We guard offices, museums and trade halls, and we want a robot that receives visitors by day and patrols by night for fire and intruders. Our own workshop will build about 20 a year, and we lease them out with our own technicians on call. Think mid-priced: build cost matters, but callouts cost us more.

It works indoors on hard floors, up 1:12 ramps and over 10 mm door sills, at 0.8 m/s or better. Keep it within 800 mm long, 750 mm wide, 1,550 mm high and 130 kg, and let it turn on the spot in a 1 m passage. It has to run 2.5 hours and be ready again after 3 on the charger. Our charging stations stay: 24 V, 8 A, two sprung brushes 40 mm apart that stand 22 mm above the floor. It should notice a flame at 10 m and a person at 8 m, flash and speak, and send pictures from a camera that looks 130° to either side and 25° up and down. Use the touchscreen we stock: 12.1 inch, 290 x 212 x 36 mm, VESA 75. A standing visitor must be able to use it.

The public will be around it. It must stop within 0.5 m from full speed, never drive down a stair, and have emergency stops that survive a 150 N blow. It mustn't fall over when someone pushes a shoulder, 1.1 m up, with 150 N, or give way when they lean on the screen with 100 N. If it dies in a corridor, a technician should be able to roll it away by hand, but a passer-by shouldn't. Batteries have to come out without taking the upper body apart.

The designer's answer:

## What the floor and the public ask for

I design for 115 kg, a weight of 1,128 N. On a 1:12 ramp the slope takes 94 N and rolling about 23 N, so two driven wheels of 100 mm radius need 117 / 2 × 0.1 = 5.9 N m each. A sill needs a short peak well above that. The 150 N push at 1.1 m settles the footprint and how low the weight lies. The 0.5 m stop settles the tyre load.

## Turning in a 1 m passage

Two driven wheels, 560 mm apart, stand on an axle under the middle, with a swivel caster at each corner. The farthest point of the bumper is then 407 mm from the turning centre, a circle of 0.81 m. Driven wheels at the rear casters' place, 242 mm back, would save two casters, but the front corners would sweep 1.23 m.

Six wheels on a rigid frame lose grip at a ramp's foot, where the middle wheels hang 10 mm clear. So each drive sits on a swing arm with 14 mm of travel each way. Its spring gives 2.33 N/mm × 48 mm = 112 N, which the arm turns into 187 N at the tyre. With the drive's own weight that makes about 260 N. The pivot lies only 40 mm above the floor and 160 mm ahead of the axle, so braking takes just a quarter of its own force off the tyre load.

## Drives and stopping

Each wheel has a bought 24 V, 150 W gearmotor, 30:1, with 10 N m rated and 25 N m peak, an encoder and a spring-applied brake. At 95 rpm the 200 mm wheel runs at 1 m/s. Two 6004 bearings carry the wheel, so the gearbox only sees torque.

At a grip of 0.7 each tyre brakes with 0.7 × 260 / 1.175 = 155 N. That is 2.7 m/s², and 0.29 m from 1 m/s with 0.1 s of delay. Two front casters of 75 mm need about 280 N to climb a 10 mm sill, or 14 N m a wheel.

## Standing up to a push

The batteries are the heaviest items, so they lie low, one before and one behind the axle. With the casters swivelled inward to 165 mm, the robot tips at about (1,128 × 0.165 + 280 × 0.115) / 1.1 = 198 N, or 190 N once the lean of the centre of mass is counted. Lithium cells would save some 18 kg and bring this down to about 160 N, at a higher price. Lead is ballast here.

Energy suits too. Electronics at 4.3 A take 103 W, and I allow 70 W for drives and brakes. Over 2.5 h that is 433 Wh of the 960 Wh in two 12 V, 40 Ah batteries.

## A frame inside, a skin outside

A self-supporting shell would need thick walls and would have to come apart for every repair. Instead, two 8 mm steel plates joined by 30 x 2 mm tube form the chassis, and an aluminium mast of 60 x 60 x 3 mm carries the torso. A 150 N push bends the mast with 150 × 0.536 = 80 N m, or 6.5 MPa.

Most covers are 3 mm ABS, thermoformed and routed. Injection tools can't be paid back by 20 robots a year. Forming asks for draft, open shapes and seams at the widest line, so the torso splits into chest and back. The window is formed polycarbonate.

## The screen that people lean on

The screen lies 32° from level with its middle about 1,050 mm up, so a standing visitor looks down on it. Two printed nylon ribs are bonded into the chest above and below it, and their bosses set a 2 mm gap at the glass, which a 3 mm foam gasket fills. Hanging the monitor from the mast alone would put every bend error of the bracket into that gap. Slots at both ends of the bracket take up the scatter, and a steel stay props the lower rib from the waist. Under 100 N I expect the ledge to sink about 0.4 mm, still to be measured.

## A head that can be grabbed

Pan covers 150° each way and tilt 30°. The pan motor gives 0.2 N m through 3.5:1, which I rate at 0.5 N m and 60°/s; tilt is rated at 0.3 N m and 45°/s. The tilting part weighs about 0.7 kg; even with its weight 30 mm off the axis it needs only 0.7 × 9.81 × 0.03 = 0.2 N m. Someone will twist it by hand, so each motor drives through a cork slip clutch: 1.2 N m on pan, 0.8 N m on tilt. The potentiometers mesh on the head's side of the clutches, so position survives a slip. The leads pass a slip ring under the hollow spindle.

## Not hitting anyone, not falling

Eight ultrasonic and eight infrared sensors ring the belt. Three optical sensors meet the floor 0.66 m ahead of the bumper, beyond the stopping distance, and stop the robot where the floor falls away. Twelve drop sensors watch the corners at crawling speed. The bumpers have 15 mm of stroke, which covers only 0.07 m/s, with 4 mm to trip the switch, 7 mm of delay and 1 mm of braking, so the robot crawls at that speed near objects and in reverse.

Both emergency stops run through a two-channel safety relay, and a steel bracket takes their blows to the mast. A knob behind the screwed rear door releases both brakes by cable, without power.

## Making twenty a year

Brackets, decks and trays are laser-cut and bent. Axles, hubs and housings are turned, arms and blocks milled from aluminium. Gears are hobbed brass. Curved inner parts and the head's covers are printed nylon. None of these needs a dear tool. Apart from the covers' forming tools, only the tyres need a mould, because the tread is vulcanised into two grooves in the rim. Motors, casters, batteries, sensors, computer and relay are bought.

## Cables, assembly and service

Battery and motor leads stay low. The base's boards sit on one deck under a second deck that roofs them. One sensor bus runs round the belt, and the torso's leads climb inside the mast. Power plugs differ by job, so none fits a wrong socket.

The chassis comes first, then the bench-built drive modules, deck, electrics, mast, dome, torso and head. Batteries, bumpers and skirts come last. Each battery comes out after four skirt screws, four bumper screws, two clamp screws and the leads of battery and safety edge.

## Check against the brief

- Size: met. 718 mm long and 666 mm wide over the safety edges; 1,396 mm high, about 1,403 with the head tilted.
- Mass: met at an estimated 115 kg; to be weighed.
- 1 m passage: met, 0.81 m.
- Speed: met, 1 m/s.
- Ramp: met, 5.9 of 10 N m, with 10 of 14 mm travel used.
- 10 mm sill: to be tested; 14 of 25 N m on paper.
- 2.5 h run: met on paper with 45% of the charge; to be tested.
- 3 h charge: missed as drawn. With the electronics drawing 4.3 A, the 18 Ah used take 18 / (8 - 4.3) = 4.9 h. So the power board must switch them off a minute after the charging contacts come live, which gives the computer time to shut down, and on again after 2 h 55 min, or at once if the contacts go dead. That switch and its timer aren't in the model yet. Only the safety relay, which only the key resets, and its contactor would stay on, at 0.2 A. The charge would then return in 18 / (8 - 0.2) = 2.3 h; whether the taper ends within 3 h is to be tested. Meanwhile the robot neither receives nor watches.
- Charging brushes: met. They pass 3 mm under the bumper and meet shoes 40 mm apart, 17 mm above the floor.
- Flame and person: the detectors are rated for 10 m and 8 m; coverage from the shoulders is to be tested.
- Lights, speech and pictures: fitted; to be tested on site.
- Camera: met, 150° and 30°.
- Touchscreen: it fits on its VESA 75 holes. The 264 x 176 mm opening shows all of a 16:10 picture, but cuts a 4:3 one, which is 184 mm high. Which kind is in stock has to be asked; for 4:3 the opening and its gasket, 180 mm high inside, must grow.
- Stop in 0.5 m: met on paper, 0.29 m on the level and 0.37 m down the ramp, at a grip of 0.7. The ramp needs at least 0.52, to be tested on slick floors; with less, the robot must drive slower there.
- Stairs: to be tested at every approach angle.
- 150 N blow on a stop, 100 N on the screen: to be tested.
- 150 N push: met on paper on the level, 190 N. Across a 1:12 ramp it isn't shown: the height of the centre of mass has to be settled first, and if too little is left, the casters must stand wider.
- Rolling it away: only someone with a tool reaches the release; the push needed against the gearboxes is to be tested.
- Battery access: met.
- Cost and callouts: not costed; the parts list has to be priced, and the life of the wearing parts worked out, before release.

The trade-offs I accept: about 90 N at the shoulder already lifts the casters on that side, and a tyre at the top of its travel clears the chassis plate by only 4 mm. The two clutch springs look alike and must not be swapped.

I don't accept that the bumper can't save a full-speed impact, so safety among the public is missed: a safety-rated laser scanner at the front must stop both wheels before the robot reaches a person. The model below doesn't have it yet: its field, its place and a two-channel stop of its own that clears without the key have to be worked out, it adds to the build cost, and the robot can't be released without it.

design.py (build123d, millimetres) builds the pieces and their assembly, and ends with product, the parts list, where each made piece names the folder of its shop programs. Its other words: bodies: what moves as one, the first standing still; joins: how the copies of a body hold; joints: a tree, each at 0 in the pose drawn; stops: copies that meet at the end of a range; couples: gears, screws, belts and cables; rolls: how it runs on the floor; springs: their two ends; cables: drawn only; order: each copy with the way it comes from, and how far; show: about six seconds of the product at work; along: threaded on before the wire is fixed; yearly: how many are made in a year; spec: the ratings, loads, sizes and flows of such a product; drives: what moves each axis; tools: tool points with their payload. Part 1 of 6:

FILE: design.py
"""Guard robot: a two-wheeled reception and patrol robot with fire and intruder sensors, a chest screen and a pan and tilt camera."""

import functools
import math
from bisect import bisect
from itertools import accumulate

from build123d import *


# ---------------------------------------------------------------- sizes of the skin
WALL = 3  # of all formed covers
BOND = 1.1  # the gap where one cover laps another
SEAM = 0.5  # half the gap between a front and a rear cover
LEAN = 2.6  # draft of the torso's halves
SKIN_RUN_OUT = 10  # a cover's body goes on so far past its rim

BUMPER_PLAN = [(-322, -100, 0), (-322, -312, 165), (0, -358, 1000), (322, -312, 165), (322, -100, 0)]  # x, y, radius
BUMPER_Z, BUMPER_TOP, BUMPER_END = 25, 151, -155
BUMPER_DRAFT, BUMPER_ROUND = 3, 20
EDGE_H, EDGE_T = 24, 11
EDGE_WAY_Y, EDGE_WAY_D = -164, 5  # the hole for the edge's lead

FACET = 40  # the corner faces of skirt, belt and deck stand at this angle to the front
SKIRT = (300, 322, 276)  # from the middle to the front, the corner faces and the sides
SKIRT_Z, SKIRT_TOP, SKIRT_END, SKIRT_ROUND = 153, 285, -125, 16  # it slides out under the belt
FLUTES, FLUTE_Z, FLUTE_STEP, FLUTE_R, FLUTE_DEPTH = 5, 172, 22, 20, 2.2
BELT = (319, 341, 312)
BELT_Z, BELT_TOP, BELT_DRAFT, BELT_CORNER, BELT_ROUND = 286, 362, 3, 45, 9
PORT_Z, SONAR_PORT_D = 323, 48
IR_PORT_H, IR_PORT_CUTTER, IR_PORT_DEPTH = 44, 36, 10
# Each port: the heading of its face from the front, and its place along that face.
SONAR_PORTS = [(a + b, u) for b in (0, 180) for a, u in ((0, 0), (FACET, -14), (-FACET, 14), (90, 0))]
IR_PORTS = [(a + b, u) for b in (0, 180) for a, u in ((0, -122), (0, 122), (FACET, 52), (-FACET, -52))]

HOUSING_IN, HOUSING_OUT, HOUSING_HALF = 282, 328, 140  # wheel housing and sill
HOUSING_TOP, HOUSING_SPLIT, HOUSING_DRAFT, HOUSING_CORNER, HOUSING_ROUND = 281, 160, 3, 18, 9

# Rows: z, half width, front y, rear y, fullness (2 is an ellipse
DOME = [(330, 305, -289, 289, 2.3), (362, 304, -288, 288, 2.3), (420, 302, -284, 286, 2.3), (480, 295, -276, 282, 2.3), (555, 279, -254, 270, 2.25), (620, 254, -221, 250, 2.2),
        (665, 227, -186, 228, 2.15), (705, 191, -143, 199, 2.1), (735, 152, -100, 168, 2.1), (755, 116, -66, 136, 2.1)]
DOME_Z, DOME_PARTING = BELT_TOP + 0.5, (0, 1.2)  # y and draft of the seam
WINDOW_HALF, WINDOW_TOP = 142, 459
WINDOW_SCREW_X, WINDOW_SCREW_Z = 132, (380, 446)
ARCH_Z, ARCH_R, ARCH_X, ARCH_TOP = 572, 95, 172, 600  # where the white ends: the arch, and the point at which it turns onto the shoulder
SHOULDER_X, SHOULDER_RUN, SHOULDER_R = 238, 104, 260
FLANK_IN, FLANK_TOP = 122, 664  # a flank's hidden margins
COLLAR_HALF, COLLAR_DEPTH, COLLAR_R, COLLAR_Z, COLLAR_TOP, COLLAR_DRAFT, COLLAR_ROUND = 170, 186, 166, 648, 738, 3, 8
COLLAR_GAP = 2

TORSO_SEAM = 60
TORSO_PARTING = (TORSO_SEAM, LEAN)
TORSO = [(738, 170, -228, 194, 3.5, 2.7), (780, 177, -263, 208, 4, 2.9), (822, 188, -283, 222, 4.6, 3.2), (860, 198, -292, 233, 5, 3.5), (904, 205, -296, 242, 5.3, 4), (950, 207, -299, 248, 5.4, 4.5),
         (978, 207, -293, 250, 5.4, 4.7), (1000, 207, -272, 250, 5.4, 4.8), (1040, 207, -203, 250, 5.4, 5), (1100, 207, -96, 248, 5.2, 5), (1147, 205, -14, 244, 5, 5), (1175, 203, 30, 241, 5, 5)]
CHEST_Z, CHEST_TOP, BELLY_TOP, BELLY_ROUND = 820, 1147, 922, 10
CHEST_NOTCH = [(-218, CHEST_Z - 24, 0), (-146, 828, 50), (-82, 904, 25), (82, 904, 25), (146, 828, 50), (218, CHEST_Z - 24, 0)]  # x, z, radius
SCREEN_AT, SCREEN_SLOPE = (-107, 1048), 32  # y and z of the opening's middle
SCREEN_W, SCREEN_L, RECESS_MARGIN, RECESS_CORNER, RECESS_ROUND = 264, 176, 8, 10, 7
RECESS_FLARE = (48, 34, 61)  # of the sides, the upper wall and the ledge, from the screen's normal

POD_IN, POD_OUT, POD_ROUND, POD_DRAFT = 1.5, 92, 9, 3  # from the chest's side
POD_TOP, POD_REAR, POD_BOTTOM, POD_HEEL = 1146, 100, 932, (44, 904)
POD_FRONT, POD_SWEEP = -192, 37  # the front face at the chest's side, and how far it turns outward
POD_BROW, POD_BROW_SWEEP, POD_BROW_SLOPE = (-100, 1103), 27, 41
POD_WINDOW, POD_WINDOW_AT = (52, 76), (54, 991)  # along its face, and z
POD_LAMP, POD_LAMP_AT = (50, 56), (48, -22)

CAP_Z, CAP_TOP, CAP_DRAFT, CAP_ROUND = CHEST_TOP + 0.5, 1188, 24, 12
CAP_PLAN = [(-204, 4, 45), (0, -22, 1100), (204, 4, 45), (204, 246, 70), (-204, 246, 70)]
PLINTH_HALF, PLINTH_Y, PLINTH_L, PLINTH_TOP, PLINTH_DRAFT = 252, 132, 100, 1191, 8
HEAD_Y = 88  # the pan axis
PEDESTAL_W, PEDESTAL_L, PEDESTAL_CORNER, PEDESTAL_TOP, PEDESTAL_DRAFT = 208, 180, 80, 1240, 8
SLOT_W, SLOT_H, SLOT_Z = 86, 6, 1204
BEACON_IN, BEACON_OUT, BEACON_L, BEACON_H, BEACON_WALL = 112, 238, 72, 44, 2.5

TILT_Z = 1298
HOOD = [(-16, 83, -52, 58), (2, 88, -70, 68), (32, 81, -74, 68), (82, 56, -42, 52)]  # about the tilt axis: z, half width, front y, rear y
HOOD_CORNER, HOOD_ROUND, HOOD_MOUTH, HOOD_BROW, PRINT_WALL = 34, 9, 66, 33, 2.5
HOOD_RIM = 1.6  # width of the lower rim
CAMERA_HALF, CAMERA_FRONT, CAMERA_REAR, CAMERA_LOW, CAMERA_HIGH = 61, -54, 48, -28, 34
NECK_HALF, NECK_DEPTH, NECK_R, NECK_TOP, NECK_FOOT_D = 57, 21, 16, 1267, 116
LENS_D, LENS_RING_D, CHEEK_D, CHEEK_OUT, CHEEK_AT = 26, 42, 20, 77, (-22, -15)
ANTENNA_D, ANTENNA_H = 80, 16

# ---------------------------------------------------------------- sizes of the chassis
PLATE_Z, PLATE_T = 100, 8
PLATE_TOP = PLATE_Z + PLATE_T
PLATE_HALF = [(250, -62, 4), (250, -110, 6), (312, -110, 4), (312, -130, 4), (276, -130, 6), (276, -150, 6), (299, -150, 4), (299, -293, 142), (120, -318, 20)]  # the bumper's stroke stays free all round
TUBE, TUBE_WALL, POST_AT, CAP_T = 30, 2, (135, 100), 8
LOW_RAIL_Z = 185
CASTER_AT, CASTER_HOLES, CASTER_PLATE, CASTER_PLATE_T = (190, 242), 30, 80, 4
CASTER_D, CASTER_W, CASTER_TRAIL = 75, 25, 25
BUMPER_MOUNTS = [(s * x, -y) for x, y in ((244, 180), (136, 288)) for s in (1, -1)]
MOUNT_D, MOUNT_H = 20, 40
BUMPER_SHELF = [(-262, -130, 0), (-128, -272, 30), (128, -272, 30), (262, -130, 0)]
SWITCH_Y, SWITCH_HOLES = -305, 10
# Three drop sensors at each corner look at the floor ahead of the caster, slantwise outside it and ahead of the tyre.
DROP_AT, DROP_HOLES, DROP_TIE = (104, -302), 13, (180, -296)
DROP_CORNER, DROP_REACH, DROP_TURNS = (157, -169), 131, (52, 85)  # the outer two stand on an arc inside the bumper's corner, so far round from the front
BRACKET_Y, BRACKET_W, BRACKET_T, BRACKET_R, BRACKET_TOP, BRACKET_FEET = 118, 16, 6, 8, 264, (272, 296)  # foot and plate clear the tyre with the buffer squeezed
SILL_SCREW_Z, HOUSING_SCREW_Z = 138, (184, 250)
BATTERY, BATTERY_Y, TERMINAL_AT = (197, 170, 165), 158, (75, 142)  # on its side, terminals outward: their x and height
TRAY_T, TRAY_LIP, TRAY_PLAY = 2, 36, 2  # play to each side and above, for a battery's case of +-2 mm
BATTERY_Z = PLATE_TOP + TRAY_T
CLAMP_Z, CLAMP_W, CLAMP_T, CLAMP_TONGUE, CLAMP_HOOK = 134, 24, 4, 50, 36
BATTERY_STOP_X, STOP_SQUEEZE = 70, 1  # the clamp's rubber stops are squeezed by so much; they are screwed out to meet a short case
LUG_X, LUG_W, LUG_H = 114, 20, 38
DOCK_Y, DOCK_POST, DOCK_BLOCK, DOCK_SCREW_X, DOCK_SUNK, CONTACT_X = 240, 60, (116, 44, 20), 44, (19, 10), 20
CONTACT_W, CONTACT_T, CONTACT_RAMP = 20, 3, (18, 10)
CONTACT_TAB, CONTACT_STUD = (-28, 38), 29  # the terminal tab's front face and top, and the height of its M5 screw
RING_LUG, LUG_BARREL = (5.3, 10, 0.8), (5, 9, 17)  # bore, outside and thickness; diameter, from and to
PLATE_WAY, PLATE_WAY_D = (126, -172), 16  # cable hole

# ---------------------------------------------------------------- sizes of a drive module; x from the robot's middle
WHEEL_D, WHEEL_W, TRACK, RIM_D, DISH_D = 200, 50, 560, 176, 156
AXLE_Z = WHEEL_D / 2
WHEEL_X, WEB_X = TRACK / 2 - WHEEL_W / 2, TRACK / 2
HUB_HOLES, HUB_HOLE_D, HUB_HOLE_PCD = 6, 36, 100
RIM_GROOVES, RIM_GROOVE_W, RIM_GROOVE_D, TYRE_IN = (10, 35), 5, 171, 1  # the tread is vulcanised onto the rim and keys into its two grooves
GEAR_RATIO, GEARBOX_X, GEARBOX_L, GEARBOX_D, GEARBOX_FLANGE_D, GEARBOX_FLANGE_T, GEARBOX_PCD = 30, 200, 65, 62, 86, 8, 74
MOTOR_D, MOTOR_L, BRAKE_D, BRAKE_L, ENCODER_D, ENCODER_L = 60, 80, 56, 27, 44, 18
OUTPUT_D, OUTPUT_L, OUTPUT_KEY = 14, 21, 5
ARM_X, ARM_T, ARM_BORE, ARM_HUB_R = 228, 20, 56, 46
SPRING_X = ARM_X + ARM_T / 2
B6004, B6804, B688 = (20, 42, 12, 27), (20, 32, 7, 23.8), (8, 16, 5, 10.6)  # bore, outside, width, over the inner ring
BEARING_X, BEARING_SPAN = 226, 34
AXLE_X, KEY_W, KEY_L, KEY_SUNK = 204, 6, 20, 3.5  # DIN 6885 A 6 x 6 x 20
END_WASHER, END_THREAD = (28, 9, 4), (8, 17)
# The pivot lies low and far ahead, so that a pull at the tyre changes its load by only a quarter of that pull.
PIVOT_Y, PIVOT_Z, SWING = -160, 40, 5
PIVOT_D, PIVOT_SEAT_D, BUSH_D, BUSH_L, BUSH_FLANGE, END_FLOAT = 16, 18, 20, 20, (26, 2), 0.2
BLOCK_L, BLOCK_W, BLOCK_R, BLOCK_HOLES, BLOCK_THREAD = 60, 60, 15, (20, 20), (6, 14)
BLOCK_X = ARM_X - BUSH_FLANGE[1] - BLOCK_L
BUFFER_D, BUFFER_H, TAIL_Y, ARM_TOP, ARM_EYE_R = 16, 10, 80, 162, 17
SPRING_WIRE, SPRING_D, SPRING_COILS, SPRING_FREE, SPRING_L, SEAT_T, SEAT_STEM = 2.5, 28, 10, 118, 70, 3, 10  # 112 N as fitted, 260 N under each tyre
SPRING_LEAN = 20  # forward, the way that its seat moves
PERCH_UP, PERCH_T, GUSSET = 94, 8, (60, 40)  # from the arm along the spring
LEVER_Y, LEVER_H, LEVER_W, LEVER_T = 14, 60, 10, 3  # a brake's release lever
CHAMFER, EDGE_BREAK, RING_GRIP = 0.5, 0.3, 0.01  # a pressed outer ring's seat is N7

# ---------------------------------------------------------------- sizes of the decks and what stands on them
DECK_T, DECK_TOP = 3, BELT_TOP - WALL
DECK_Z = DECK_TOP - DECK_T
DECK = (SKIRT[0] - WALL, SKIRT[1] - WALL, 291)  # outside its flanges
DECK_FLANGES = [(a + b, span, z) for b in (0, 180) for a, span, z in ((0, (-136, 136), 282), (FACET, (-74, 82), 271), (-FACET, (-82, 74), 271), (90, (-110, 110), 298))]
SKIRT_SCREWS, SKIRT_SCREW_Z = [(side * FACET, side * u) for side in (1, -1) for u in (-48, 56)], 279  # under the belt's overhang
BELT_OPENING, BELT_SCREWS = (256, 242, 230), (198, 188)
SONAR_D, SONAR_THREAD, IR_SIZE, IR_THREAD, SENSOR_PROUD = 40, 16, (22, 36), 12, 12
COMPUTER, COMPUTER_AT, COMPUTER_HOLES = (200, 150, 55), (0, -12), (108, 55)
BOARD_T, BOARD_LIFT, BOARD_EDGE = 1.6, 9, 5
BOARD_Z = DECK_TOP + BOARD_LIFT
CONTROLLER, CONTROLLER_AT = (150, 70), (0, -152)
DRIVER, DRIVER_AT = (70, 100), (198, 0)
POWER, POWER_AT, POWER_POSTS = (160, 90), (-52, 161), [(7, 14), (-7, -27)]  # two more posts take the push on its fuses and plugs
TORSO_BOARD, TORSO_BOARD_AT = (100, 90), (135, 1013)  # x and z, behind the shoulder beam
BEACON_BOARD, BEACON_SCREW_X, BEACON_HOLE_D = (96, 46), 40, 8
CONTACTOR, CONTACTOR_AT, CONTACTOR_HOLES = (44, 44, 58), (62, 160), 30
FUSE, FUSE_AT, FUSE_HOLES = (26, 56, 22), (118, 165), 34
RELAY, RELAY_AT, RELAY_HOLES = (23, 90, 74), (-138, -8), 52
PANEL_T, PANEL_FOOT, OPTIC_Y, OPTIC_X, OPTIC_FEET = 2, 28, -214, 80, 50
OPTIC_KNEE, OPTIC_UP, OPTIC_DIP = 35, 30, 28  # the optical sensors see the floor 0.66 m ahead of the bumper
KEY_AT, KEY_FEET, KEY_PORT_D, PANEL_HOLE_D = (26, 238, 410), 36, 34, 22.5  # 22 mm panel devices: the key on the left, in a port; the brake release on the right, behind the door
DRIVE_WAY, REAR_WAY, FRONT_WAY, WAY_D = (198, -76), (166, 148), (104, -152), 40  # cable holes
DECK_WAYS = [(side * x, y) for x, y in (DRIVE_WAY, REAR_WAY, FRONT_WAY) for side in (1, -1)]
PILLAR_AF, PILLAR_THREAD, UPPER_Z, UPPER_T = 17, (8, 22), 552, 4
UPPER_TOP = UPPER_Z + UPPER_T
UPPER_PLAN = [(120, -208, 40), (248, -78, 40), (248, 106, 40), (150, 226, 40)]  # its right half; it roofs all the boards and terminals of the main deck
TAB_W, TAB_PAST, TAB_PROUD = 36, 14, 4
FLANK_SCREW_Z, FLANK_SCREW_TURN, DOOR_SCREW_X = 522, 9, 70
DOME_SCREW_X, DOME_SCREW_Y, RIB_H, RIB_BOSS_D = 96, -232, 44, 20
RADIO, RADIO_AT, RADIO_HOLES = (60, 90, 26), (-78, 0), 52
VENTS, VENT_W, VENT_L, VENT_Z, VENT_STEP = 4, 8, 150, 450, 16  # in the door

# ---------------------------------------------------------------- sizes of the mast and torso frame
FLANGE_D, FLANGE_T, FLANGE_PCD, DOWEL_X, MAST_WAY_D = 300, 8, 260, 125, 50
DOWEL, STOP_PIN, STOP_PIN_L, PIN_GRIP = 6, 4, 10, 0.02  # ISO 2338 m6, in holes reamed so much under size
MAST, MAST_WALL, MAST_Y, MAST_TOP, MAST_PORT_Z = 60, 3, 102, 1100, 900
MAST_Z = UPPER_TOP + FLANGE_T
WAIST_T, WAIST_SCREWS, WAIST_HOLE = 6, (104, 92), (84, 134, 30, (0, 16))
WAIST_TOP = COLLAR_TOP - WALL
COLLAR_PORT_TURN, COLLAR_PORT_Z, COLLAR_PORT_D, FLOOR_CAMERA_DIP = 9, 703, 20, 38
PAD, PAD_HOLES = (44, 110, 12), (12, 36)
BEAM_T, BEAM_Z, BEAM_H, BEAM_FLANGE, BEAM_LIP = 3, 1014, 112, 56, (145, 32)  # the lip's half length and depth
POD_SCREWS, POD_WAY, POD_WAY_D = [(-35, 975), (-35, 1053)], (-35, 1014), 20  # y and z in the pod's frame
BACK_SCREWS, BACK_POST_AF = [(s * 60, z) for z in (990, 1040) for s in (1, -1)], 12
BACK_POST_THREAD, BACK_VENT_Z = (5, 12), 1075
MONITOR, MONITOR_GAP, VESA = (290, 212, 36), 2, 75  # VESA 75
GASKET_T, GASKET_IN, GASKET_OUT = 3, (133, 90, 7), (143, 100, 12)  # closed-cell foam between glass and chest, squeezed by a third
SCREEN_BRACKET_W, SCREEN_BRACKET_T, SCREEN_BRACKET_LOW, SCREEN_SCREWS = 106, 4, 1000, [(s * 41, z) for z in (1014, 1058) for s in (1, -1)]
SCREEN_PLAY = 2  # each way, in the slots at both ends of the bracket
SCREEN_RIB_HALF, SCREEN_RIB_T, SCREEN_RIB_CLEAR, SCREEN_RIB_Z = 130, 4, 3, (928, 1132)  # the ribs stand clear of the monitor's edges, and end at these heights
SCREEN_RIB_SCREWS, SCREEN_BOSS_D = (41, 119), 14  # from the screen's middle
STAY_T, STAY_X, STAY_W, STAY_Y, STAY_Z, STAY_EAR = 3, 70, 24, -182, 938, (16, 9)  # the legs' middle and width; y and z of their screws; the ears reach so far under and over these
STAY_FOOT, STAY_TIE, STAY_SCREWS = (38, 65), 40, [(s * 56, 56) for s in (1, -1)]  # y of the foot's bend and of its heel; the legs are one so far up
GRILLE, GRILLE_AT, GRILLE_SCREWS, SPEAKER_D, SPEAKER_PCD = (128, 108, 6), (0, 1002), (54, 42), 66, 78
SPEAKER_SUNK, SPEAKER_HOLE_D = 4, 90
DETECTOR_DEPTH, LAMP_DEPTH, UNIT_EAR, CARRIER_T = 18, 14, 6, 4
STOP_AT = (122, 201)
STOP_BRACKET_T, STOP_WEB_Y, STOP_STEM, STOP_MARGIN, STOP_FOOT, STOP_SCREWS = 3, 174, 50, 19, (28, 111, 132), (18, 120)  # the foot's narrow end: half width, from y to y

# ---------------------------------------------------------------- sizes of the pan and tilt head
MAST_CAP_T, PAN_POSTS, PAN_LOW_POST, PAN_PLATE_T, PAN_HIGH_POST = 8, 36, 80, 4, 45
PAN_PLATE_Z = MAST_TOP + MAST_CAP_T + PAN_LOW_POST
PAN_PLATE_TOP = PAN_PLATE_Z + PAN_PLATE_T
PAN_HOUSING_D, PAN_HOUSING_L, PAN_FLANGE_D, PAN_FLANGE_T, PAN_PCD = 40, 34, 58, 5, 49
PAN_HOUSING_Z = PAN_PLATE_TOP + PAN_FLANGE_T - PAN_HOUSING_L
SPINDLE_BORE, SPINDLE_SEAT_D, SPINDLE_SHOULDER_D, SPINDLE_FLANGE_D, SPINDLE_FLANGE_T, PEDESTAL_HOLE_D = 14, 23, 28, 54, 6, 58
SLIP_BODY, SLIP_FLANGE, SLIP_ROTOR, SLIP_PCD, SLIP_POST, SLIP_BUSH_L = (22, 26), (44, 2.5), (8, 13), 35, 45, 7  # the slip ring's diameters and lengths
SLIP_GRIP = 0.2  # its silicone sleeve is so much tighter than rotor and spindle
PAN_GEARS, TILT_GEARS = (1, 70, 20), (0.8, 50, 20)  # module, teeth of wheel and pinion
PAN_REACH, TILT_REACH = (m * (a + b) / 2 for m, a, b in (PAN_GEARS, TILT_GEARS))
BACKLASH, PAN_GEAR_Z = 0.08, 1204
PAN_WHEEL, PAN_PINION, TILT_WHEEL, TILT_PINION = (6, 36, 10), (8, 15, 7), (5, 18, 6.5), (5, 12, 6.5)  # face width, hub diameter and length
PAN_MOTOR, PAN_POT, TILT_MOTOR, TILT_POT = (25, 62), (25, 22), (20, 50), (20, 16)  # diameter, length
PAN_SHAFT, TILT_SHAFT, FLAT = (6, 22, 17, 3), (4, 18, 14, 2.5), 0.5  # diameter, length, distance and thread of the two face screws
YOKE_Z, YOKE_T, YOKE_HALF, YOKE_SCREWS, YOKE_PILOT_D, NECK_SCREW_X = 1245, 5, 17, (19, 11), 20, 32
UPRIGHT_X, UPRIGHT_T, UPRIGHT_FEET, UPRIGHT_R, BEARING_FLANGE = 38, 6, 10, 13, (18, 1)
TILT_GEAR_X, TILT_SHAFT_D = 45.5, 10
CRADLE_W, CRADLE_Y, CRADLE_LOW, CRADLE_SCREWS = 28, (-16, 9), -15, (8, -4)
CAMERA, CAMERA_SCREWS, HEAD_WAY = (30, 30, 24), [(9, 10), (-9, -10)], (0, 16, 7)
# Each motor drives through a slip clutch: a wave spring presses a cork-lined gear, which is free on its hub, onto the hub's collar. The potentiometers stay in mesh.
# The collar's diameter and length, the gear's thickness there, the spring's fitted height. At 0.4 on cork and 0.15 on steel, 84 N hold 1.2 N m of pan and 126 N 0.8 N m of tilt.
CLUTCHES = {"Pan": (17.5, 7, 8, 3.6), "Tilt": (36, 5.5, 2, 2.4)}
CLUTCH_D, CLUTCH_SHIM, CLUTCH_RECESS_D = 12, (18, 0.5), 19
CLUTCH_DISC_T, CLUTCH_SQUEEZE = 1, 0.1  # the cork gives so much under the spring
CLUTCH_THREAD = (3, 7, 3.2)  # for the set screw: diameter and length, and the clear hole that leads down to it in a wide collar
WAVE_SPRING = (12.5, 17.5)  # bore and outside
WAVE_FREE, WAVE_RATE = {"Pan": 6, "Tilt": 4.2}, {"Pan": 35, "Tilt": 70}  # height; N/mm. The tilt's spring has less room, so it is shorter and stiffer
CLUTCH_GROOVE, CLUTCH_CLIP = (11.5, 1.1, 1.5), (15, 1)  # DIN 471 12: diameter, width and the land beyond; outside and thickness
PAN_RANGE, TILT_RANGE = 150, 30
PAN_STOP = 17.5  # the fixed pins stand so far to each side of the rear; the gear's pin meets them at 153 degrees

# ---------------------------------------------------------------- sockets, in each board's own x and y
POWER_SOCKETS = {"battery": (54.5, 35), "contactor": (54.5, 17), "right drive": (43, -4), "left drive": (43, -22), "charger": (-32, 36), "key": (20, 0), "coil": (30, -37), "front stop": (15, -39),
                 "rear stop": (-62, 38), "radio": (-46, 38), "computer": (1, -38), "controller": (-17, -39), "mast": (-50, -38), "safety relay": (-74, 14), "release": (-74, -14)}
POLES = {"battery": 5, "contactor": 8}  # half the pitch of the battery's plug, and of the contactor's two screw terminals
DRIVER_SOCKETS = {"supply": (0, 38), "motor": (0, -38), "brake": (24, 31), "control": (-29, 22)}
MOTOR_PEGS = (3, 6.2)  # of the motor's Mega-Fit socket, from its middle
CONTROLLER_SOCKETS = {"supply": (-26, 28), "computer": (0, 28), "right drive": (54, 28), "left drive": (-54, 28), "right encoder": (65, 6), "left encoder": (-65, 6), "belt": (-54, -28), "optics": (-26, -28)}
TORSO_SOCKETS = {"supply": (26, -36), "data": (0, -36), "right pod": (-26, -24), "left pod": (28, 0), "right shoulder": (-34, 24), "left shoulder": (-14, 36), "pan": (8, 36), "head": (26, 22)}
BEACON_SOCKET = (0, 15)

# ---------------------------------------------------------------- sizes of bought units
STUD_L, EAR_T, TERMINAL_H, STUD_SPAN, SOCKET_H = 7, 2, 6, 12, 6
SPACER = {4: (7, 8, 9), 6: (10, 7, 11)}  # hexagon spacers: across the flats, stud, socket
SWITCH, SWITCH_REACH, DROP_SENSOR = (30, 20, 14), 34, (36, 18, 14)
BARREL_L, OPTIC_D, OPTIC_L, PORT_UNIT_L = 26, 32, 30, 18
PANEL_THREAD, PANEL_BODY, KEY_HEAD, RELEASE_KNOB = 14, 36, 34, (28, 24, 34)  # the knob: diameter, from, to
GROMMET_WALL, GROMMET_LIP, TIE_BASE, TIE_LOOP, TIE_LIFT = 3, 2, 19, 7, 7.5
GLASS_T, SPEAKER_L, TAPE_W, TAPE_TOP = 3, 24, 12, 600

PITCH = {2.5: 0.45, 3: 0.5, 4: 0.7, 5: 0.8, 6: 1, 8: 1.25, 10: 1.5}
CLEAR = {2.5: 2.9, 3: 3.4, 4: 4.5, 5: 5.5, 6: 6.6, 8: 9, 10: 11}
CLINCH = {4: (5.4, 7.9, 2), 5: (6.4, 8.7, 2)}  # hole, body, height
SUNK = {2.5: 5.6, 3: 6.72, 4: 8.96}  # countersinks for ISO 10642
WASHER_M6 = (6.4, 18, 1.6)  # ISO 7093
STANDOFF_D = {3: 4.2, 5: 7.1}
INSERT_D, INSERT_L = 5, 6
PILOT = 2.3  # for 2.9 mm tapping screws
LOW = (Align.CENTER, Align.CENTER, Align.MIN)
HIGH = (Align.CENTER, Align.CENTER, Align.MAX)
SIDES = (1, -1)
UP, DOWN, FORE, AFT, RIGHT, LEFT = (0, 0, 1), (0, 0, -1), (0, -1, 0), (0, 1, 0), (1, 0, 0), (-1, 0, 0)
FAR = 500
ALL = (-4 * FAR, 4 * FAR)
FRONT_VIEW = Plane.XZ  # x, z; its normal points to the front


# ---------------------------------------------------------------- drawing helpers
def sin(degrees):
    return math.sin(math.radians(degrees))


def cos(degrees):
    return math.cos(math.radians(degrees))


def tan(degrees):
    return math.tan(math.radians(degrees))


def grid(x, y, at=(0, 0)):
    """The four corners of a pattern, x and y to each side of its middle."""
    return [(at[0] + i * x, at[1] + j * y) for j in SIDES for i in SIDES]


def ring(d, count, start=0):
    return [(d / 2 * cos(start + 360 * k / count), d / 2 * sin(start + 360 * k / count)) for k in range(count)]


def rounded(corners, inset=0):
    """A face through corners (x, y, radius), which run either way round, drawn inset smaller all round."""
    spots = [Vector(c[0], c[1]) for c in corners]
    if sum(a.cross(b).Z for a, b in zip(spots, spots[1:] + spots[:1])) < 0:
        return rounded(corners[::-1], inset)
    runs = []
    for k, at in enumerate(spots):
        into, out = (at - spots[k - 1]).normalized(), (spots[(k + 1) % len(spots)] - at).normalized()
        turn = math.atan2(into.cross(out).Z, into.dot(out))
        inward = Vector(-into.Y - out.Y, into.X + out.X).normalized()
        at += inward * (inset / math.cos(turn / 2))
        r = corners[k][2] - math.copysign(1, turn) * inset if corners[k][2:] and corners[k][2] else 0
        reach = r * math.tan(abs(turn) / 2)
        runs.append((at - into * reach, at + inward * math.copysign(r / math.cos(turn / 2) - r, turn), at + out * reach))
    edges = []
    for before, run in zip(runs[-1:] + runs, runs):
        edges += [Edge.make_line(before[2], run[0])] if (before[2] - run[0]).length > 1e-6 else []
        edges += [Edge.make_three_point_arc(*run)] if (run[2] - run[0]).length > 1e-6 else []
    return Face(Wire(edges))


def oblong(half_x, half_y, r, at=(0, 0)):
    return [(at[0] + i * half_x, at[1] + j * half_y, r) for i, j in ((-1, -1), (1, -1), (1, 1), (-1, 1))]


def octagon(front, corner, side, r, lean=0):
    """The plan of skirt and belt; its sides lean in toward both ends."""
    y = (corner - side * sin(FACET)) / cos(FACET)
    quarter = [((corner - front * cos(FACET)) / sin(FACET), -front, r), (side, -y, r)]
    half = quarter + ([(side + y * tan(lean), 0, 0)] if lean else []) + [(x, -y, r) for x, y, r in quarter[::-1]]
    return half + [(-x, -y, r) for x, y, r in half]


def heading(angle, reach, along=0, z=0):
    """A plane that looks outward at that angle from the front, with its y upward."""
    return Plane(Rot(0, 0, angle) * Pos(along, -reach, z) * Rot(90, 0, 0))


def block(x, y, z):
    return Solid.make_box(x[1] - x[0], y[1] - y[0], z[1] - z[0], Plane((x[0], y[0], z[0])))


def prism(plane, corners, depth):
    """The outline on that plane, drawn out along its normal."""
    return Solid.extrude(plane * rounded(corners), plane.z_dir * depth)


def drafted(corners, low, high, draft, edge, inset=0, plane=Plane.XY):
    """A body that has this outline at low, leans in by draft and has a round edge at high. It runs on under low."""
    with BuildPart() as body:
        for z in (low - SKIN_RUN_OUT - inset, high - inset):
            with BuildSketch(plane.offset(z)):
                add(rounded(corners, inset / cos(draft) + (z - low) * tan(draft)))
        loft(ruled=True)
        fillet(body.faces().sort_by(Axis(plane.origin, plane.z_dir))[-1].edges(), edge - inset)
    return body.part


def row_at(rows, z):
    """The sizes at z, on curves that pass through the rows and never overshoot them."""
    rates = [[(v - u) / (b[0] - a[0]) for u, v in zip(a, b)] for a, b in zip(rows, rows[1:])]
    slopes = [rates[0], *([2 * p * q / (p + q) if p * q > 0 else 0 for p, q in zip(a, b)] for a, b in zip(rates, rates[1:])), rates[-1]]
    k = min(max(bisect([r[0] for r in rows], z) - 1, 0), len(rows) - 2)
    h = rows[k + 1][0] - rows[k][0]
    t = (z - rows[k][0]) / h
    return [(1 + 2 * t) * (1 - t) ** 2 * a + t * (1 - t) ** 2 * h * p + t * t * (3 - 2 * t) * b + t * t * (t - 1) * h * q for a, b, p, q in zip(rows[k], rows[k + 1], slopes[k], slopes[k + 1])][1:]


def on_skin(rows, parting, z, turn, inset=0):
    """The point at height z that lies inset under the skin, and the skin's normal there. turn: 0 on the right, 90 behind, -90 in front."""
    seam, lean = parting

    def at(z, turn):
        half, front, rear, *fullness = row_at(rows, z)
        depth, n = (rear - seam, fullness[-1]) if turn > 0 else (front - seam, fullness[0])
        size = (abs(cos(turn)) ** n + abs(sin(turn)) ** n) ** (-1 / n)
        rise = abs(sin(turn)) * size
        return Vector((half - tan(lean) * abs(depth) * rise) * cos(turn) * size, seam + depth * rise, z)

    level = z
    for _ in range(4 if inset else 1):
        normal = (at(level, turn + 0.01) - at(level, turn - 0.01)).cross(at(level + 0.5, turn) - at(level - 0.5, turn)).normalized()
        point, level = at(level, turn) - normal * inset, z + normal.Z * inset
    return Vector(point.X, point.Y, z), normal


def lofted(rows, parting, low, high, inset=0, step=14, spots=36, smooth=False):
    """A smooth body through rows, inset under the skin, with a front and a rear face that meet at the parting, in a ridge for their draft or smooth."""
    count, sections = round((high - low) / step), []
    for z in (low + (high - low) * k / count for k in range(count + 1)):
        right = Vector(on_skin(rows, parting, z, 0.02, inset)[0].X, parting[0], z)
        halves = [[right, *(on_skin(rows, parting, z, way * 180 * k / spots, inset)[0] for k in range(1, spots)), Vector(-right.X, right.Y, z)] for way in SIDES]
        pace = (halves[0][1].Y - halves[1][1].Y) / 2
        ways = [[Vector(0, pace), Vector(0, -pace)], [Vector(0, -pace), Vector(0, pace)]] if smooth else [None, None]
        sections.append(Wire([Edge.make_spline(points, way, parameters=list(range(spots + 1)), scale=False) for points, way in zip((halves[0], halves[1][::-1]), ways)]))
    return Solid.make_loft(sections)


def skin_at(rows, parting, z, x, end, inset=0):
    """on_skin for the point at x on the front (end = -1) or the rear (1)."""
    low, high = 0.0, 180.0
    for _ in range(24):
        turn = (low + high) / 2
        low, high = (turn, high) if on_skin(rows, parting, z, end * turn)[0].X > x else (low, turn)
    point, normal = on_skin(rows, parting, z, end * turn)
    return point - normal * inset, normal


def facing(point, way):
    """A place at point whose z points that way."""
    return Plane(point, z_dir=way).location


def bent(points, t, r):
    """The section of a sheet, t thick, that lies to the left of the line through points; its bends have the inner radius r."""
    spots = [Vector(*p) for p in points]
    ways = [(b - a).normalized() for a, b in zip(spots, spots[1:])]
    near, far = [], []
    for at, into, out in zip(spots, ways[:1] + ways, ways + ways[-1:]):
        turn, left = into.cross(out).Z, Vector(-into.Y - out.Y, into.X + out.X) / (1 + into.dot(out))
        radii = (0, 0) if abs(turn) < 1e-9 else (r + t, r) if turn > 0 else (r, r + t)
        near.append((at.X, at.Y, radii[0]))
        far.append((at.X + left.X * t, at.Y + left.Y * t, radii[1]))
    return rounded(near + far[::-1])


def section(outside, inside=()):
    """The half section of a turned piece, from its (diameter, z) outside and inside, both from the low end up."""
    inside = list(inside) or [(0, outside[0][1]), (0, outside[-1][1])]
    return Plane.XZ * Face(Wire.make_polygon([(d / 2, z) for d, z in [*outside, *inside[::-1]]]))


def plain(d, low, high, c=CHAMFER):
    """One diameter with a chamfer at each end; a negative chamfer for a bore."""
    return [(d - 2 * c, low), (d, low + abs(c)), (d, high - abs(c)), (d - 2 * c, high)]


def bore(d, length):
    """The room of a bore from z = 0 up, with a lead-in at each end."""
    return Solid.revolve(section(plain(d, 0, length, -CHAMFER)), 360, Axis.Z)


def tapped(d, depth):
    """The room of a blind tapped hole from z = 0 down, with its deeper tap drill."""
    core, deep = tap_drill(d), depth + 3 * PITCH[d]
    return Solid.revolve(section([(0, -deep - 0.3 * core), (core, -deep), (core, -depth), (d, -depth), (d, 0)], [(0, 0)]), 360, Axis.Z)


def tap_drill(d):
    return round(d - PITCH[d], 2) if d != 8 else 6.8


def gear_outline(module, teeth):
    """Involute teeth of 20 degrees; the first points along +x."""
    pitch = module * teeth / 2
    base, root, tip = pitch * cos(20), pitch - 1.25 * module, pitch + module
    unrolled = lambda r: math.degrees(math.tan(math.acos(base / r)) - math.acos(base / r))
    half = lambda r: 90 / teeth - math.degrees(BACKLASH / 2 / pitch) + unrolled(pitch) - unrolled(max(r, base))
    at = lambda r, angle: Vector(r * cos(angle), r * sin(angle))
    foot, edges = max(base, root), []
    for angle in (360 * k / teeth for k in range(teeth)):
        for way in SIDES:
            edges.append(Edge.make_three_point_arc(*(at(r, angle + way * half(r)) for r in (foot, (foot + tip) / 2, tip))))
            edges += [Edge.make_line(at(root, angle + way * half(root)), at(foot, angle + way * half(foot)))] if foot > root else []
        edges.append(Edge.make_three_point_arc(*(at(tip, angle + way * half(tip)) for way in (-1, 0, 1))))
        edges.append(Edge.make_three_point_arc(at(root, angle + half(root)), at(root, angle + 180 / teeth), at(root, angle + 360 / teeth - half(root))))
    return Face(Wire(edges))


# ---------------------------------------------------------------- the skin: outer bodies, and with an inset the rooms inside them
SCREEN_PLANE = Plane(Pos(0, *SCREEN_AT) * Rot(SCREEN_SLOPE, 0, 0))


def bumper_body(inset=0):
    return drafted(BUMPER_PLAN, BUMPER_Z, BUMPER_TOP, BUMPER_DRAFT, BUMPER_ROUND, inset)


def skirt_body(inset=0):
    with BuildPart() as body:
        with BuildSketch(Plane.XY.offset(SKIRT_Z - 3 * SKIN_RUN_OUT - inset)):
            add(rounded(octagon(*SKIRT, SKIRT_ROUND, lean=3), inset))
        extrude(amount=SKIRT_TOP - SKIRT_Z + 6 * SKIN_RUN_OUT + 2 * inset)
        for side in SIDES:
            with Locations(heading(side * FACET, SKIRT[1] + FLUTE_R - FLUTE_DEPTH, 0, FLUTE_Z)):
                with Locations(*[(0, k * FLUTE_STEP) for k in range(FLUTES)]):
                    Cylinder(FLUTE_R + inset, FAR, rotation=(0, 90, 0), mode=Mode.SUBTRACT)
    return body.part


def belt_body(inset=0):
    return drafted(octagon(*BELT, BELT_CORNER), BELT_Z, BELT_TOP, BELT_DRAFT, BELT_ROUND, inset)


def belt_reach(angle, sizes=BELT):
    return sizes[0 if angle % 180 == 0 else 2 if angle % 90 == 0 else 1]


def housing_body(inset=0):
    low = BUMPER_Z - 4 * SKIN_RUN_OUT
    outline = oblong(HOUSING_HALF, (HOUSING_TOP - low) / 2, HOUSING_CORNER, (0, (HOUSING_TOP + low) / 2))
    return drafted(outline, HOUSING_IN, HOUSING_OUT, HOUSING_DRAFT, HOUSING_ROUND, inset, Plane.YZ)


@functools.cache
def dome_body(inset=0):
    return lofted(DOME, DOME_PARTING, DOME[0][0] + 4 - inset / 2, DOME[-1][0] - 9 + inset / 4, inset, step=20, spots=24, smooth=inset > WALL)


def collar_body(inset=0):
    return drafted(oblong(COLLAR_HALF, COLLAR_DEPTH, COLLAR_R), COLLAR_Z, COLLAR_TOP, COLLAR_DRAFT, COLLAR_ROUND, inset)


WAIST_OPENING = oblong(COLLAR_HALF + COLLAR_GAP, COLLAR_DEPTH + COLLAR_GAP, COLLAR_R + COLLAR_GAP)


def arch(side):
    """What a white cover leaves to the flank on that side, seen from the front."""
    x, z = ARCH_X + 24, ARCH_TOP + 24 * (ARCH_TOP - ARCH_Z) / (ARCH_X - WINDOW_HALF)
    return [(side * x, z, r) for x, z, r in ((WINDOW_HALF, BELT_Z, 0), (WINDOW_HALF, ARCH_Z, ARCH_R), (x, z, 7), (x, BELT_Z, 0))]


def shoulder(side, end):
    """The same, seen from above; end is -1 in front and 1 behind."""
    y = abs(skin_at(DOME, DOME_PARTING, ARCH_TOP, ARCH_X, end)[0].Y)
    return [(side * x, end * y, r) for x, y, r in ((ARCH_X, FAR, 0), (ARCH_X, y, 10), (SHOULDER_X, y - SHOULDER_RUN, SHOULDER_R), (SHOULDER_X, -20, 0), (FAR, -20, 0), (FAR, FAR, 0))]


@functools.cache
def torso_body(inset=0):
    return lofted(TORSO, TORSO_PARTING, CHEST_Z - 28 - inset / 2, CHEST_TOP + 20 + inset / 3, inset, step=11)


def recess(inset=0):
    """The hollow in which the screen lies."""
    sides, upper, ledge = RECESS_FLARE
    with BuildPart() as hollow:
        for h in (-inset, 90):
            x, top, low = (size / 2 + RECESS_MARGIN + h * tan(flare) + inset / cos(flare) for size, flare in ((SCREEN_W, sides), (SCREEN_L, upper), (SCREEN_L, ledge)))
            with BuildSketch(SCREEN_PLANE.offset(h)):
                add(rounded(oblong(x, (top + low) / 2, RECESS_CORNER + inset / 2, (0, (top - low) / 2))))
        loft(ruled=True)
    return hollow.part


@functools.cache
def chest_body(inset=0):
    with BuildPart() as body:
        add(torso_body(inset))
        add(recess(inset), mode=Mode.SUBTRACT)
        fillet([edge for face in body.faces() for rim in face.inner_wires() for edge in rim.edges()], RECESS_ROUND - inset)
    return body.part


@functools.cache
def belly_body(inset=0):
    with BuildPart() as body:
        add(lofted(TORSO, TORSO_PARTING, COLLAR_TOP + inset, BELLY_TOP + SKIN_RUN_OUT + inset, WALL + BOND + inset, step=24, spots=24, smooth=True))
        fillet(body.faces().sort_by(Axis.Z)[0].edges(), BELLY_ROUND - inset)
    return body.part


def pod_frame(side):
    """A pod's place: on the chest's side, which leans in toward the front."""
    return Pos(side * TORSO[5][1], TORSO_SEAM) * Rot(0, 0, -side * LEAN)


def pod_faces(side):
    """The planes of the window and the lamp, in the pod's frame; their x runs to the right as one faces them."""
    front = Plane(Pos(0, POD_FRONT) * Rot(0, 0, side * POD_SWEEP) * Rot(90, 0, 0))
    brow = Plane(Pos(0, *POD_BROW) * Rot(0, 0, side * POD_BROW_SWEEP) * Rot(POD_BROW_SLOPE, 0, 0))
    return Plane(front.location * Pos(side * POD_WINDOW_AT[0], POD_WINDOW_AT[1])), Plane(brow.location * Pos(side * POD_LAMP_AT[0], POD_LAMP_AT[1]))


@functools.cache
def pod_body(side, inset=0):
    back, heel, slope = -2 * SKIN_RUN_OUT, POD_HEEL[0], tan(POD_DRAFT)
    outline = [(back, POD_HEEL[1] + back * (POD_BOTTOM - POD_HEEL[1]) / heel), (heel, POD_BOTTOM), (POD_OUT, POD_BOTTOM + (POD_OUT - heel) * slope),
               (POD_OUT, POD_TOP - POD_OUT * slope), (back, POD_TOP - back * slope)]
    with BuildPart() as body:
        with BuildSketch(FRONT_VIEW):
            add(rounded([(side * x, z) for x, z in outline], inset))
        extrude(amount=FAR, both=True)
        for face in (*pod_faces(side), heading(180 - side * 8, POD_REAR)):
            split(bisect_by=face.offset(-inset), keep=Keep.BOTTOM)
        inner = body.faces().sort_by(Axis.X)[0 if side > 0 else -1].edges()
        hollow = [e for e in body.edges() if abs(side * e.center().X - heel) < 2 and e.center().Z < POD_BOTTOM + 5 and abs(e.tangent_at().Y) > 0.99]
        fillet([e for e in body.edges() if e not in inner and e not in hollow], POD_ROUND - inset)
    return body.part


@functools.cache
def cap_body(inset=0):
    with BuildPart() as body:
        add(drafted(CAP_PLAN, CAP_Z, CAP_TOP, CAP_DRAFT, CAP_ROUND, inset))
        add(drafted(oblong(PLINTH_HALF, PLINTH_L / 2, 20, (0, PLINTH_Y)), CAP_Z, PLINTH_TOP, PLINTH_DRAFT, 6, inset))
        add(drafted(oblong(PEDESTAL_W / 2, PEDESTAL_L / 2, PEDESTAL_CORNER, (0, HEAD_Y)), CAP_Z + 20, PEDESTAL_TOP, PEDESTAL_DRAFT, CAP_ROUND, inset))
    return body.part


def beacon_body(inset=0):
    """About its own middle; the outer end, toward +x, slopes."""
    half = (BEACON_OUT - BEACON_IN) / 2
    with BuildPart() as body:
        for z in (-inset, BEACON_H - inset):
            with BuildSketch(Plane.XY.offset(z)):
                add(rounded(oblong(half - z * tan(8), BEACON_L / 2 - z * tan(5), 12, (-z * tan(7), 0)), inset))
        loft(ruled=True)
        fillet(body.faces().sort_by(Axis.Z)[-1].edges(), 8 - inset)
    return body.part


def hood_body(inset=0):
    with BuildPart() as body:
        for k, (z, half, front, rear) in enumerate(HOOD):
            with BuildSketch(Plane.XY.offset(z - inset * (k == len(HOOD) - 1))):
                add(rounded(oblong(half, (rear - front) / 2, HOOD_CORNER, (0, (front + rear) / 2)), (1.15 if k else 1.6) * inset))
        loft()
        fillet(body.faces().sort_by(Axis.Z)[-1].edges(), HOOD_ROUND - inset)
    return body.part


def camera_body(inset=0):
    plan = [(-CAMERA_HALF, CAMERA_FRONT + 14, 12), (0, CAMERA_FRONT - 4, 110), (CAMERA_HALF, CAMERA_FRONT + 14, 12), (CAMERA_HALF, CAMERA_REAR, 12), (-CAMERA_HALF, CAMERA_REAR, 12)]
    with BuildPart() as body:
        with BuildSketch(Plane.XY.offset(CAMERA_LOW - inset)):
            add(rounded(plan, inset))
        extrude(amount=CAMERA_HIGH - CAMERA_LOW)
        fillet(body.faces().sort_by(Axis.Z)[-1].edges(), 10 - inset)
    return body.part


# ---------------------------------------------------------------- covers
FLANK_SCREWS = {side: [facing(*on_skin(DOME, DOME_PARTING, FLANK_SCREW_Z, end * (90 - side * (90 - FLANK_SCREW_TURN)), WALL + BOND)) for end in SIDES] for side in SIDES}
DOOR_SCREWS = [facing(*skin_at(DOME, DOME_PARTING, FLANK_SCREW_Z, side * DOOR_SCREW_X, 1)) for side in SIDES]
WINDOW_SCREWS = {side: [facing(*skin_at(DOME, DOME_PARTING, z, side * WINDOW_SCREW_X, -1)) for z in WINDOW_SCREW_Z] for side in SIDES}
DOME_SCREWS = [facing((side * DOME_SCREW_X, DOME_SCREW_Y, FLANK_SCREW_Z), FORE) for side in SIDES]  # from inside
SKIRT_HOLES = [heading(a, belt_reach(a, SKIRT), u, SKIRT_SCREW_Z).location for a, u in SKIRT_SCREWS]
EDGE_WAY = facing((BUMPER_PLAN[-1][0], EDGE_WAY_Y, BUMPER_Z + EDGE_H / 2), RIGHT)
SONAR_HOLES = [heading(a, belt_reach(a), u, PORT_Z).location for a, u in SONAR_PORTS]
IR_CUTS = [heading(a, belt_reach(a) - (PORT_Z - BELT_Z) * tan(BELT_DRAFT) + IR_PORT_CUTTER / 2 - IR_PORT_DEPTH, u, PORT_Z).origin for a, u in IR_PORTS]
COLLAR_PORTS = [Pos(side * (COLLAR_HALF - COLLAR_R), COLLAR_R - COLLAR_DEPTH) * heading(side * COLLAR_PORT_TURN, COLLAR_R - (COLLAR_PORT_Z - COLLAR_Z) * tan(COLLAR_DRAFT), 0, COLLAR_PORT_Z).location * Rot(-COLLAR_DRAFT, 0, 0) for side in SIDES]
BACK_Y = row_at(TORSO, BEAM_Z)[2]
DOOR_VENTS = [oblong(VENT_L / 2, VENT_W / 2, VENT_W / 2, (0, VENT_Z + k * VENT_STEP)) for k in range(VENTS)]
BACK_VENTS = [oblong(VENT_L / 2, VENT_W / 2, VENT_W / 2, (0, BACK_VENT_Z + k * VENT_STEP)) for k in range(VENTS - 1)]
SCREEN_OPENING = oblong(SCREEN_W / 2, SCREEN_L / 2 * cos(SCREEN_SLOPE), 7, (0, SCREEN_AT[0]))  # seen from above
BEACON_X = (BEACON_IN + BEACON_OUT) / 2

BEACON_HOLES = [(side * BEACON_X + way * BEACON_SCREW_X, PLINTH_Y) for side in SIDES for way in SIDES]
SLOT_CUTTER = 40
SLOT_Y = HEAD_Y - PEDESTAL_L / 2 + (SLOT_Z - CAP_Z - 20) * tan(PEDESTAL_DRAFT)
SLOT_PLAN = oblong(SLOT_W / 2 + 3, SLOT_CUTTER / 2, SLOT_CUTTER / 2, (0, SLOT_Y + 11 - SLOT_CUTTER / 2))


def pod_side(side, y, z, x=0):
    """A place in the pod's frame that looks outward."""
    return facing((side * x, y, z), (side, 0, 0))


@functools.cache
def make_bumper():
    with BuildPart() as bumper:
        add(bumper_body())
        add(bumper_body(WALL), mode=Mode.SUBTRACT)
        add(block(ALL, (-FAR, BUMPER_END), (BUMPER_Z, FAR)), mode=Mode.INTERSECT)
        with BuildSketch():
            add(rounded(BUMPER_SHELF))
        extrude(amount=FAR, mode=Mode.SUBTRACT)
        with Locations(*[(x, y, BUMPER_TOP) for x, y in BUMPER_MOUNTS]):
            Hole(CLEAR[6] / 2, 2 * WALL)
        with Locations(EDGE_WAY):
            Hole(EDGE_WAY_D / 2, 2 * WALL)
    return bumper.part


@functools.cache
def make_skirt():
    with BuildPart() as skirt:
        add(skirt_body())
        add(skirt_body(WALL), mode=Mode.SUBTRACT)
        add(block(ALL, (-FAR, SKIRT_END), (SKIRT_Z, SKIRT_TOP)), mode=Mode.INTERSECT)
        with Locations(*SKIRT_HOLES):
            Hole(CLEAR[4] / 2, 2 * WALL)
    return skirt.part


def side_cover(low, high, screws):
    with BuildPart() as cover:
        add(housing_body())
        add(housing_body(WALL), mode=Mode.SUBTRACT)
        add(block((HOUSING_IN, FAR), ALL, (low, high)), mode=Mode.INTERSECT)
        with Locations(*[facing((HOUSING_OUT, end * BRACKET_Y, z), (1, 0, 0)) for end in SIDES for z in screws]):
            Hole(CLEAR[4] / 2, 2 * WALL)
    return cover.part


@functools.cache
def make_wheel_housing():
    return side_cover(HOUSING_SPLIT + SEAM, FAR, HOUSING_SCREW_Z)


@functools.cache
def make_sill():
    return side_cover(BUMPER_Z, HOUSING_SPLIT - SEAM, [SILL_SCREW_Z])


@functools.cache
def make_sensor_belt():
    with BuildPart() as belt:
        add(belt_body())
        add(belt_body(WALL), mode=Mode.SUBTRACT)
        add(block(ALL, ALL, (BELT_Z, FAR)), mode=Mode.INTERSECT)
        with BuildSketch():
            add(rounded(oblong(*BELT_OPENING)))
        extrude(amount=FAR, mode=Mode.SUBTRACT)
        with Locations(*SONAR_HOLES):
            Hole(SONAR_PORT_D / 2, 4 * WALL)
        with Locations(*IR_CUTS):
            Cylinder(IR_PORT_CUTTER / 2, IR_PORT_H, mode=Mode.SUBTRACT)
        with Locations(*[(x, y, BELT_TOP) for x, y in grid(*BELT_SCREWS)]):
            Hole(CLEAR[4] / 2, 2 * WALL)
    return belt.part


@functools.cache
def dome_shell(inset):
    with BuildPart() as shell:
        add(dome_body(inset))
        add(dome_body(inset + WALL), mode=Mode.SUBTRACT)
    return shell.part


def white_cover(end, low):
    """The dome's front (end = -1) or rear (1), from low up."""
    with BuildPart() as cover:
        add(dome_shell(0))
        add(block(ALL, sorted((end * SEAM, end * FAR)), (low, 2 * FAR)), mode=Mode.INTERSECT)
        for side in SIDES:
            add(prism(FRONT_VIEW.offset(-FAR), arch(side), 2 * FAR), mode=Mode.SUBTRACT)
            add(prism(Plane.XY, shoulder(side, end), 2 * FAR), mode=Mode.SUBTRACT)
        add(prism(Plane.XY.offset(ARCH_TOP), WAIST_OPENING, FAR), mode=Mode.SUBTRACT)
    return cover.part


@functools.cache
def make_dome_front():
    return white_cover(-1, WINDOW_TOP + SEAM)


@functools.cache
def make_dome_rib():
    """Is bonded into the dome's front, and screwed to the upper deck from behind."""
    half = DOME_SCREW_X + RIB_BOSS_D / 2 + 4
    with BuildPart() as rib:
        add(block((-half, half), (-FAR, DOME_SCREW_Y), (FLANK_SCREW_Z - RIB_H / 2, FLANK_SCREW_Z + RIB_H / 2)))
        add(dome_body(2 * WALL + BOND), mode=Mode.SUBTRACT)
        with Locations(*DOME_SCREWS):
            Cylinder(RIB_BOSS_D / 2, 2 * RIB_H, align=LOW)
            Cylinder(INSERT_D / 2, INSERT_L, align=LOW, mode=Mode.SUBTRACT)
            Cylinder(2.1, INSERT_L + 4, align=LOW, mode=Mode.SUBTRACT)
        add(dome_body(WALL), mode=Mode.INTERSECT)
    return rib.part


@functools.cache
def make_service_door():
    with BuildPart() as door:
        add(white_cover(1, DOME_Z))
        with BuildSketch(FRONT_VIEW):
            for vent in DOOR_VENTS:
                add(rounded(vent))
            with Locations((-KEY_AT[0], KEY_AT[2])):
                Circle(KEY_PORT_D / 2)
        extrude(amount=-FAR, mode=Mode.SUBTRACT)
        with Locations(*DOOR_SCREWS):
            Hole(CLEAR[5] / 2, 2 * WALL)
    return door.part


@functools.cache
def make_window():
    with BuildPart() as window:
        add(dome_shell(0))
        add(block((-WINDOW_HALF, WINDOW_HALF), (-FAR, 0), (DOME_Z, WINDOW_TOP - SEAM)), mode=Mode.INTERSECT)
        with Locations(*WINDOW_SCREWS[1], *WINDOW_SCREWS[-1]):
            Hole(CLEAR[3] / 2, 2 * WALL)
    return window.part


@functools.cache
def make_right_flank():
    with BuildPart() as flank:
        add(dome_shell(WALL + BOND))
        add(block((FLANK_IN, FAR), ALL, (DOME_Z, FLANK_TOP)), mode=Mode.INTERSECT)
        with Locations(*FLANK_SCREWS[1]):
            Hole(CLEAR[5] / 2, 2 * WALL)
        with Locations(*WINDOW_SCREWS[1]):
            Hole(INSERT_D / 2, 3 * WALL)
    return flank.part


@functools.cache
def make_left_flank():
    with BuildPart() as flank:
        add(mirror(make_right_flank(), Plane.YZ, mode=Mode.PRIVATE))
    return flank.part


@functools.cache
def make_collar():
    with BuildPart() as collar:
        add(collar_body())
        add(collar_body(WALL), mode=Mode.SUBTRACT)
        add(block(ALL, ALL, (COLLAR_Z, 2 * FAR)), mode=Mode.INTERSECT)
        with BuildSketch(Plane.XY.offset(COLLAR_TOP)):
            add(rounded(oblong(*WAIST_HOLE)))
            with Locations(*grid(*WAIST_SCREWS)):
                Circle(CLEAR[4] / 2)
        extrude(amount=2 * WALL, both=True, mode=Mode.SUBTRACT)
        with Locations(*COLLAR_PORTS):
            Hole(COLLAR_PORT_D / 2, 2 * WALL)
    return collar.part


@functools.cache
def make_belly():
    with BuildPart() as belly:
        add(belly_body())
        add(belly_body(WALL), mode=Mode.SUBTRACT)
        add(block(ALL, ALL, (0, BELLY_TOP)), mode=Mode.INTERSECT)
        with BuildSketch(Plane.XY.offset(COLLAR_TOP)):
            add(rounded(oblong(*WAIST_HOLE)))
            with Locations(*grid(*WAIST_SCREWS)):
                Circle(CLEAR[4] / 2)
        extrude(amount=2 * WALL, both=True, mode=Mode.SUBTRACT)
    return belly.part
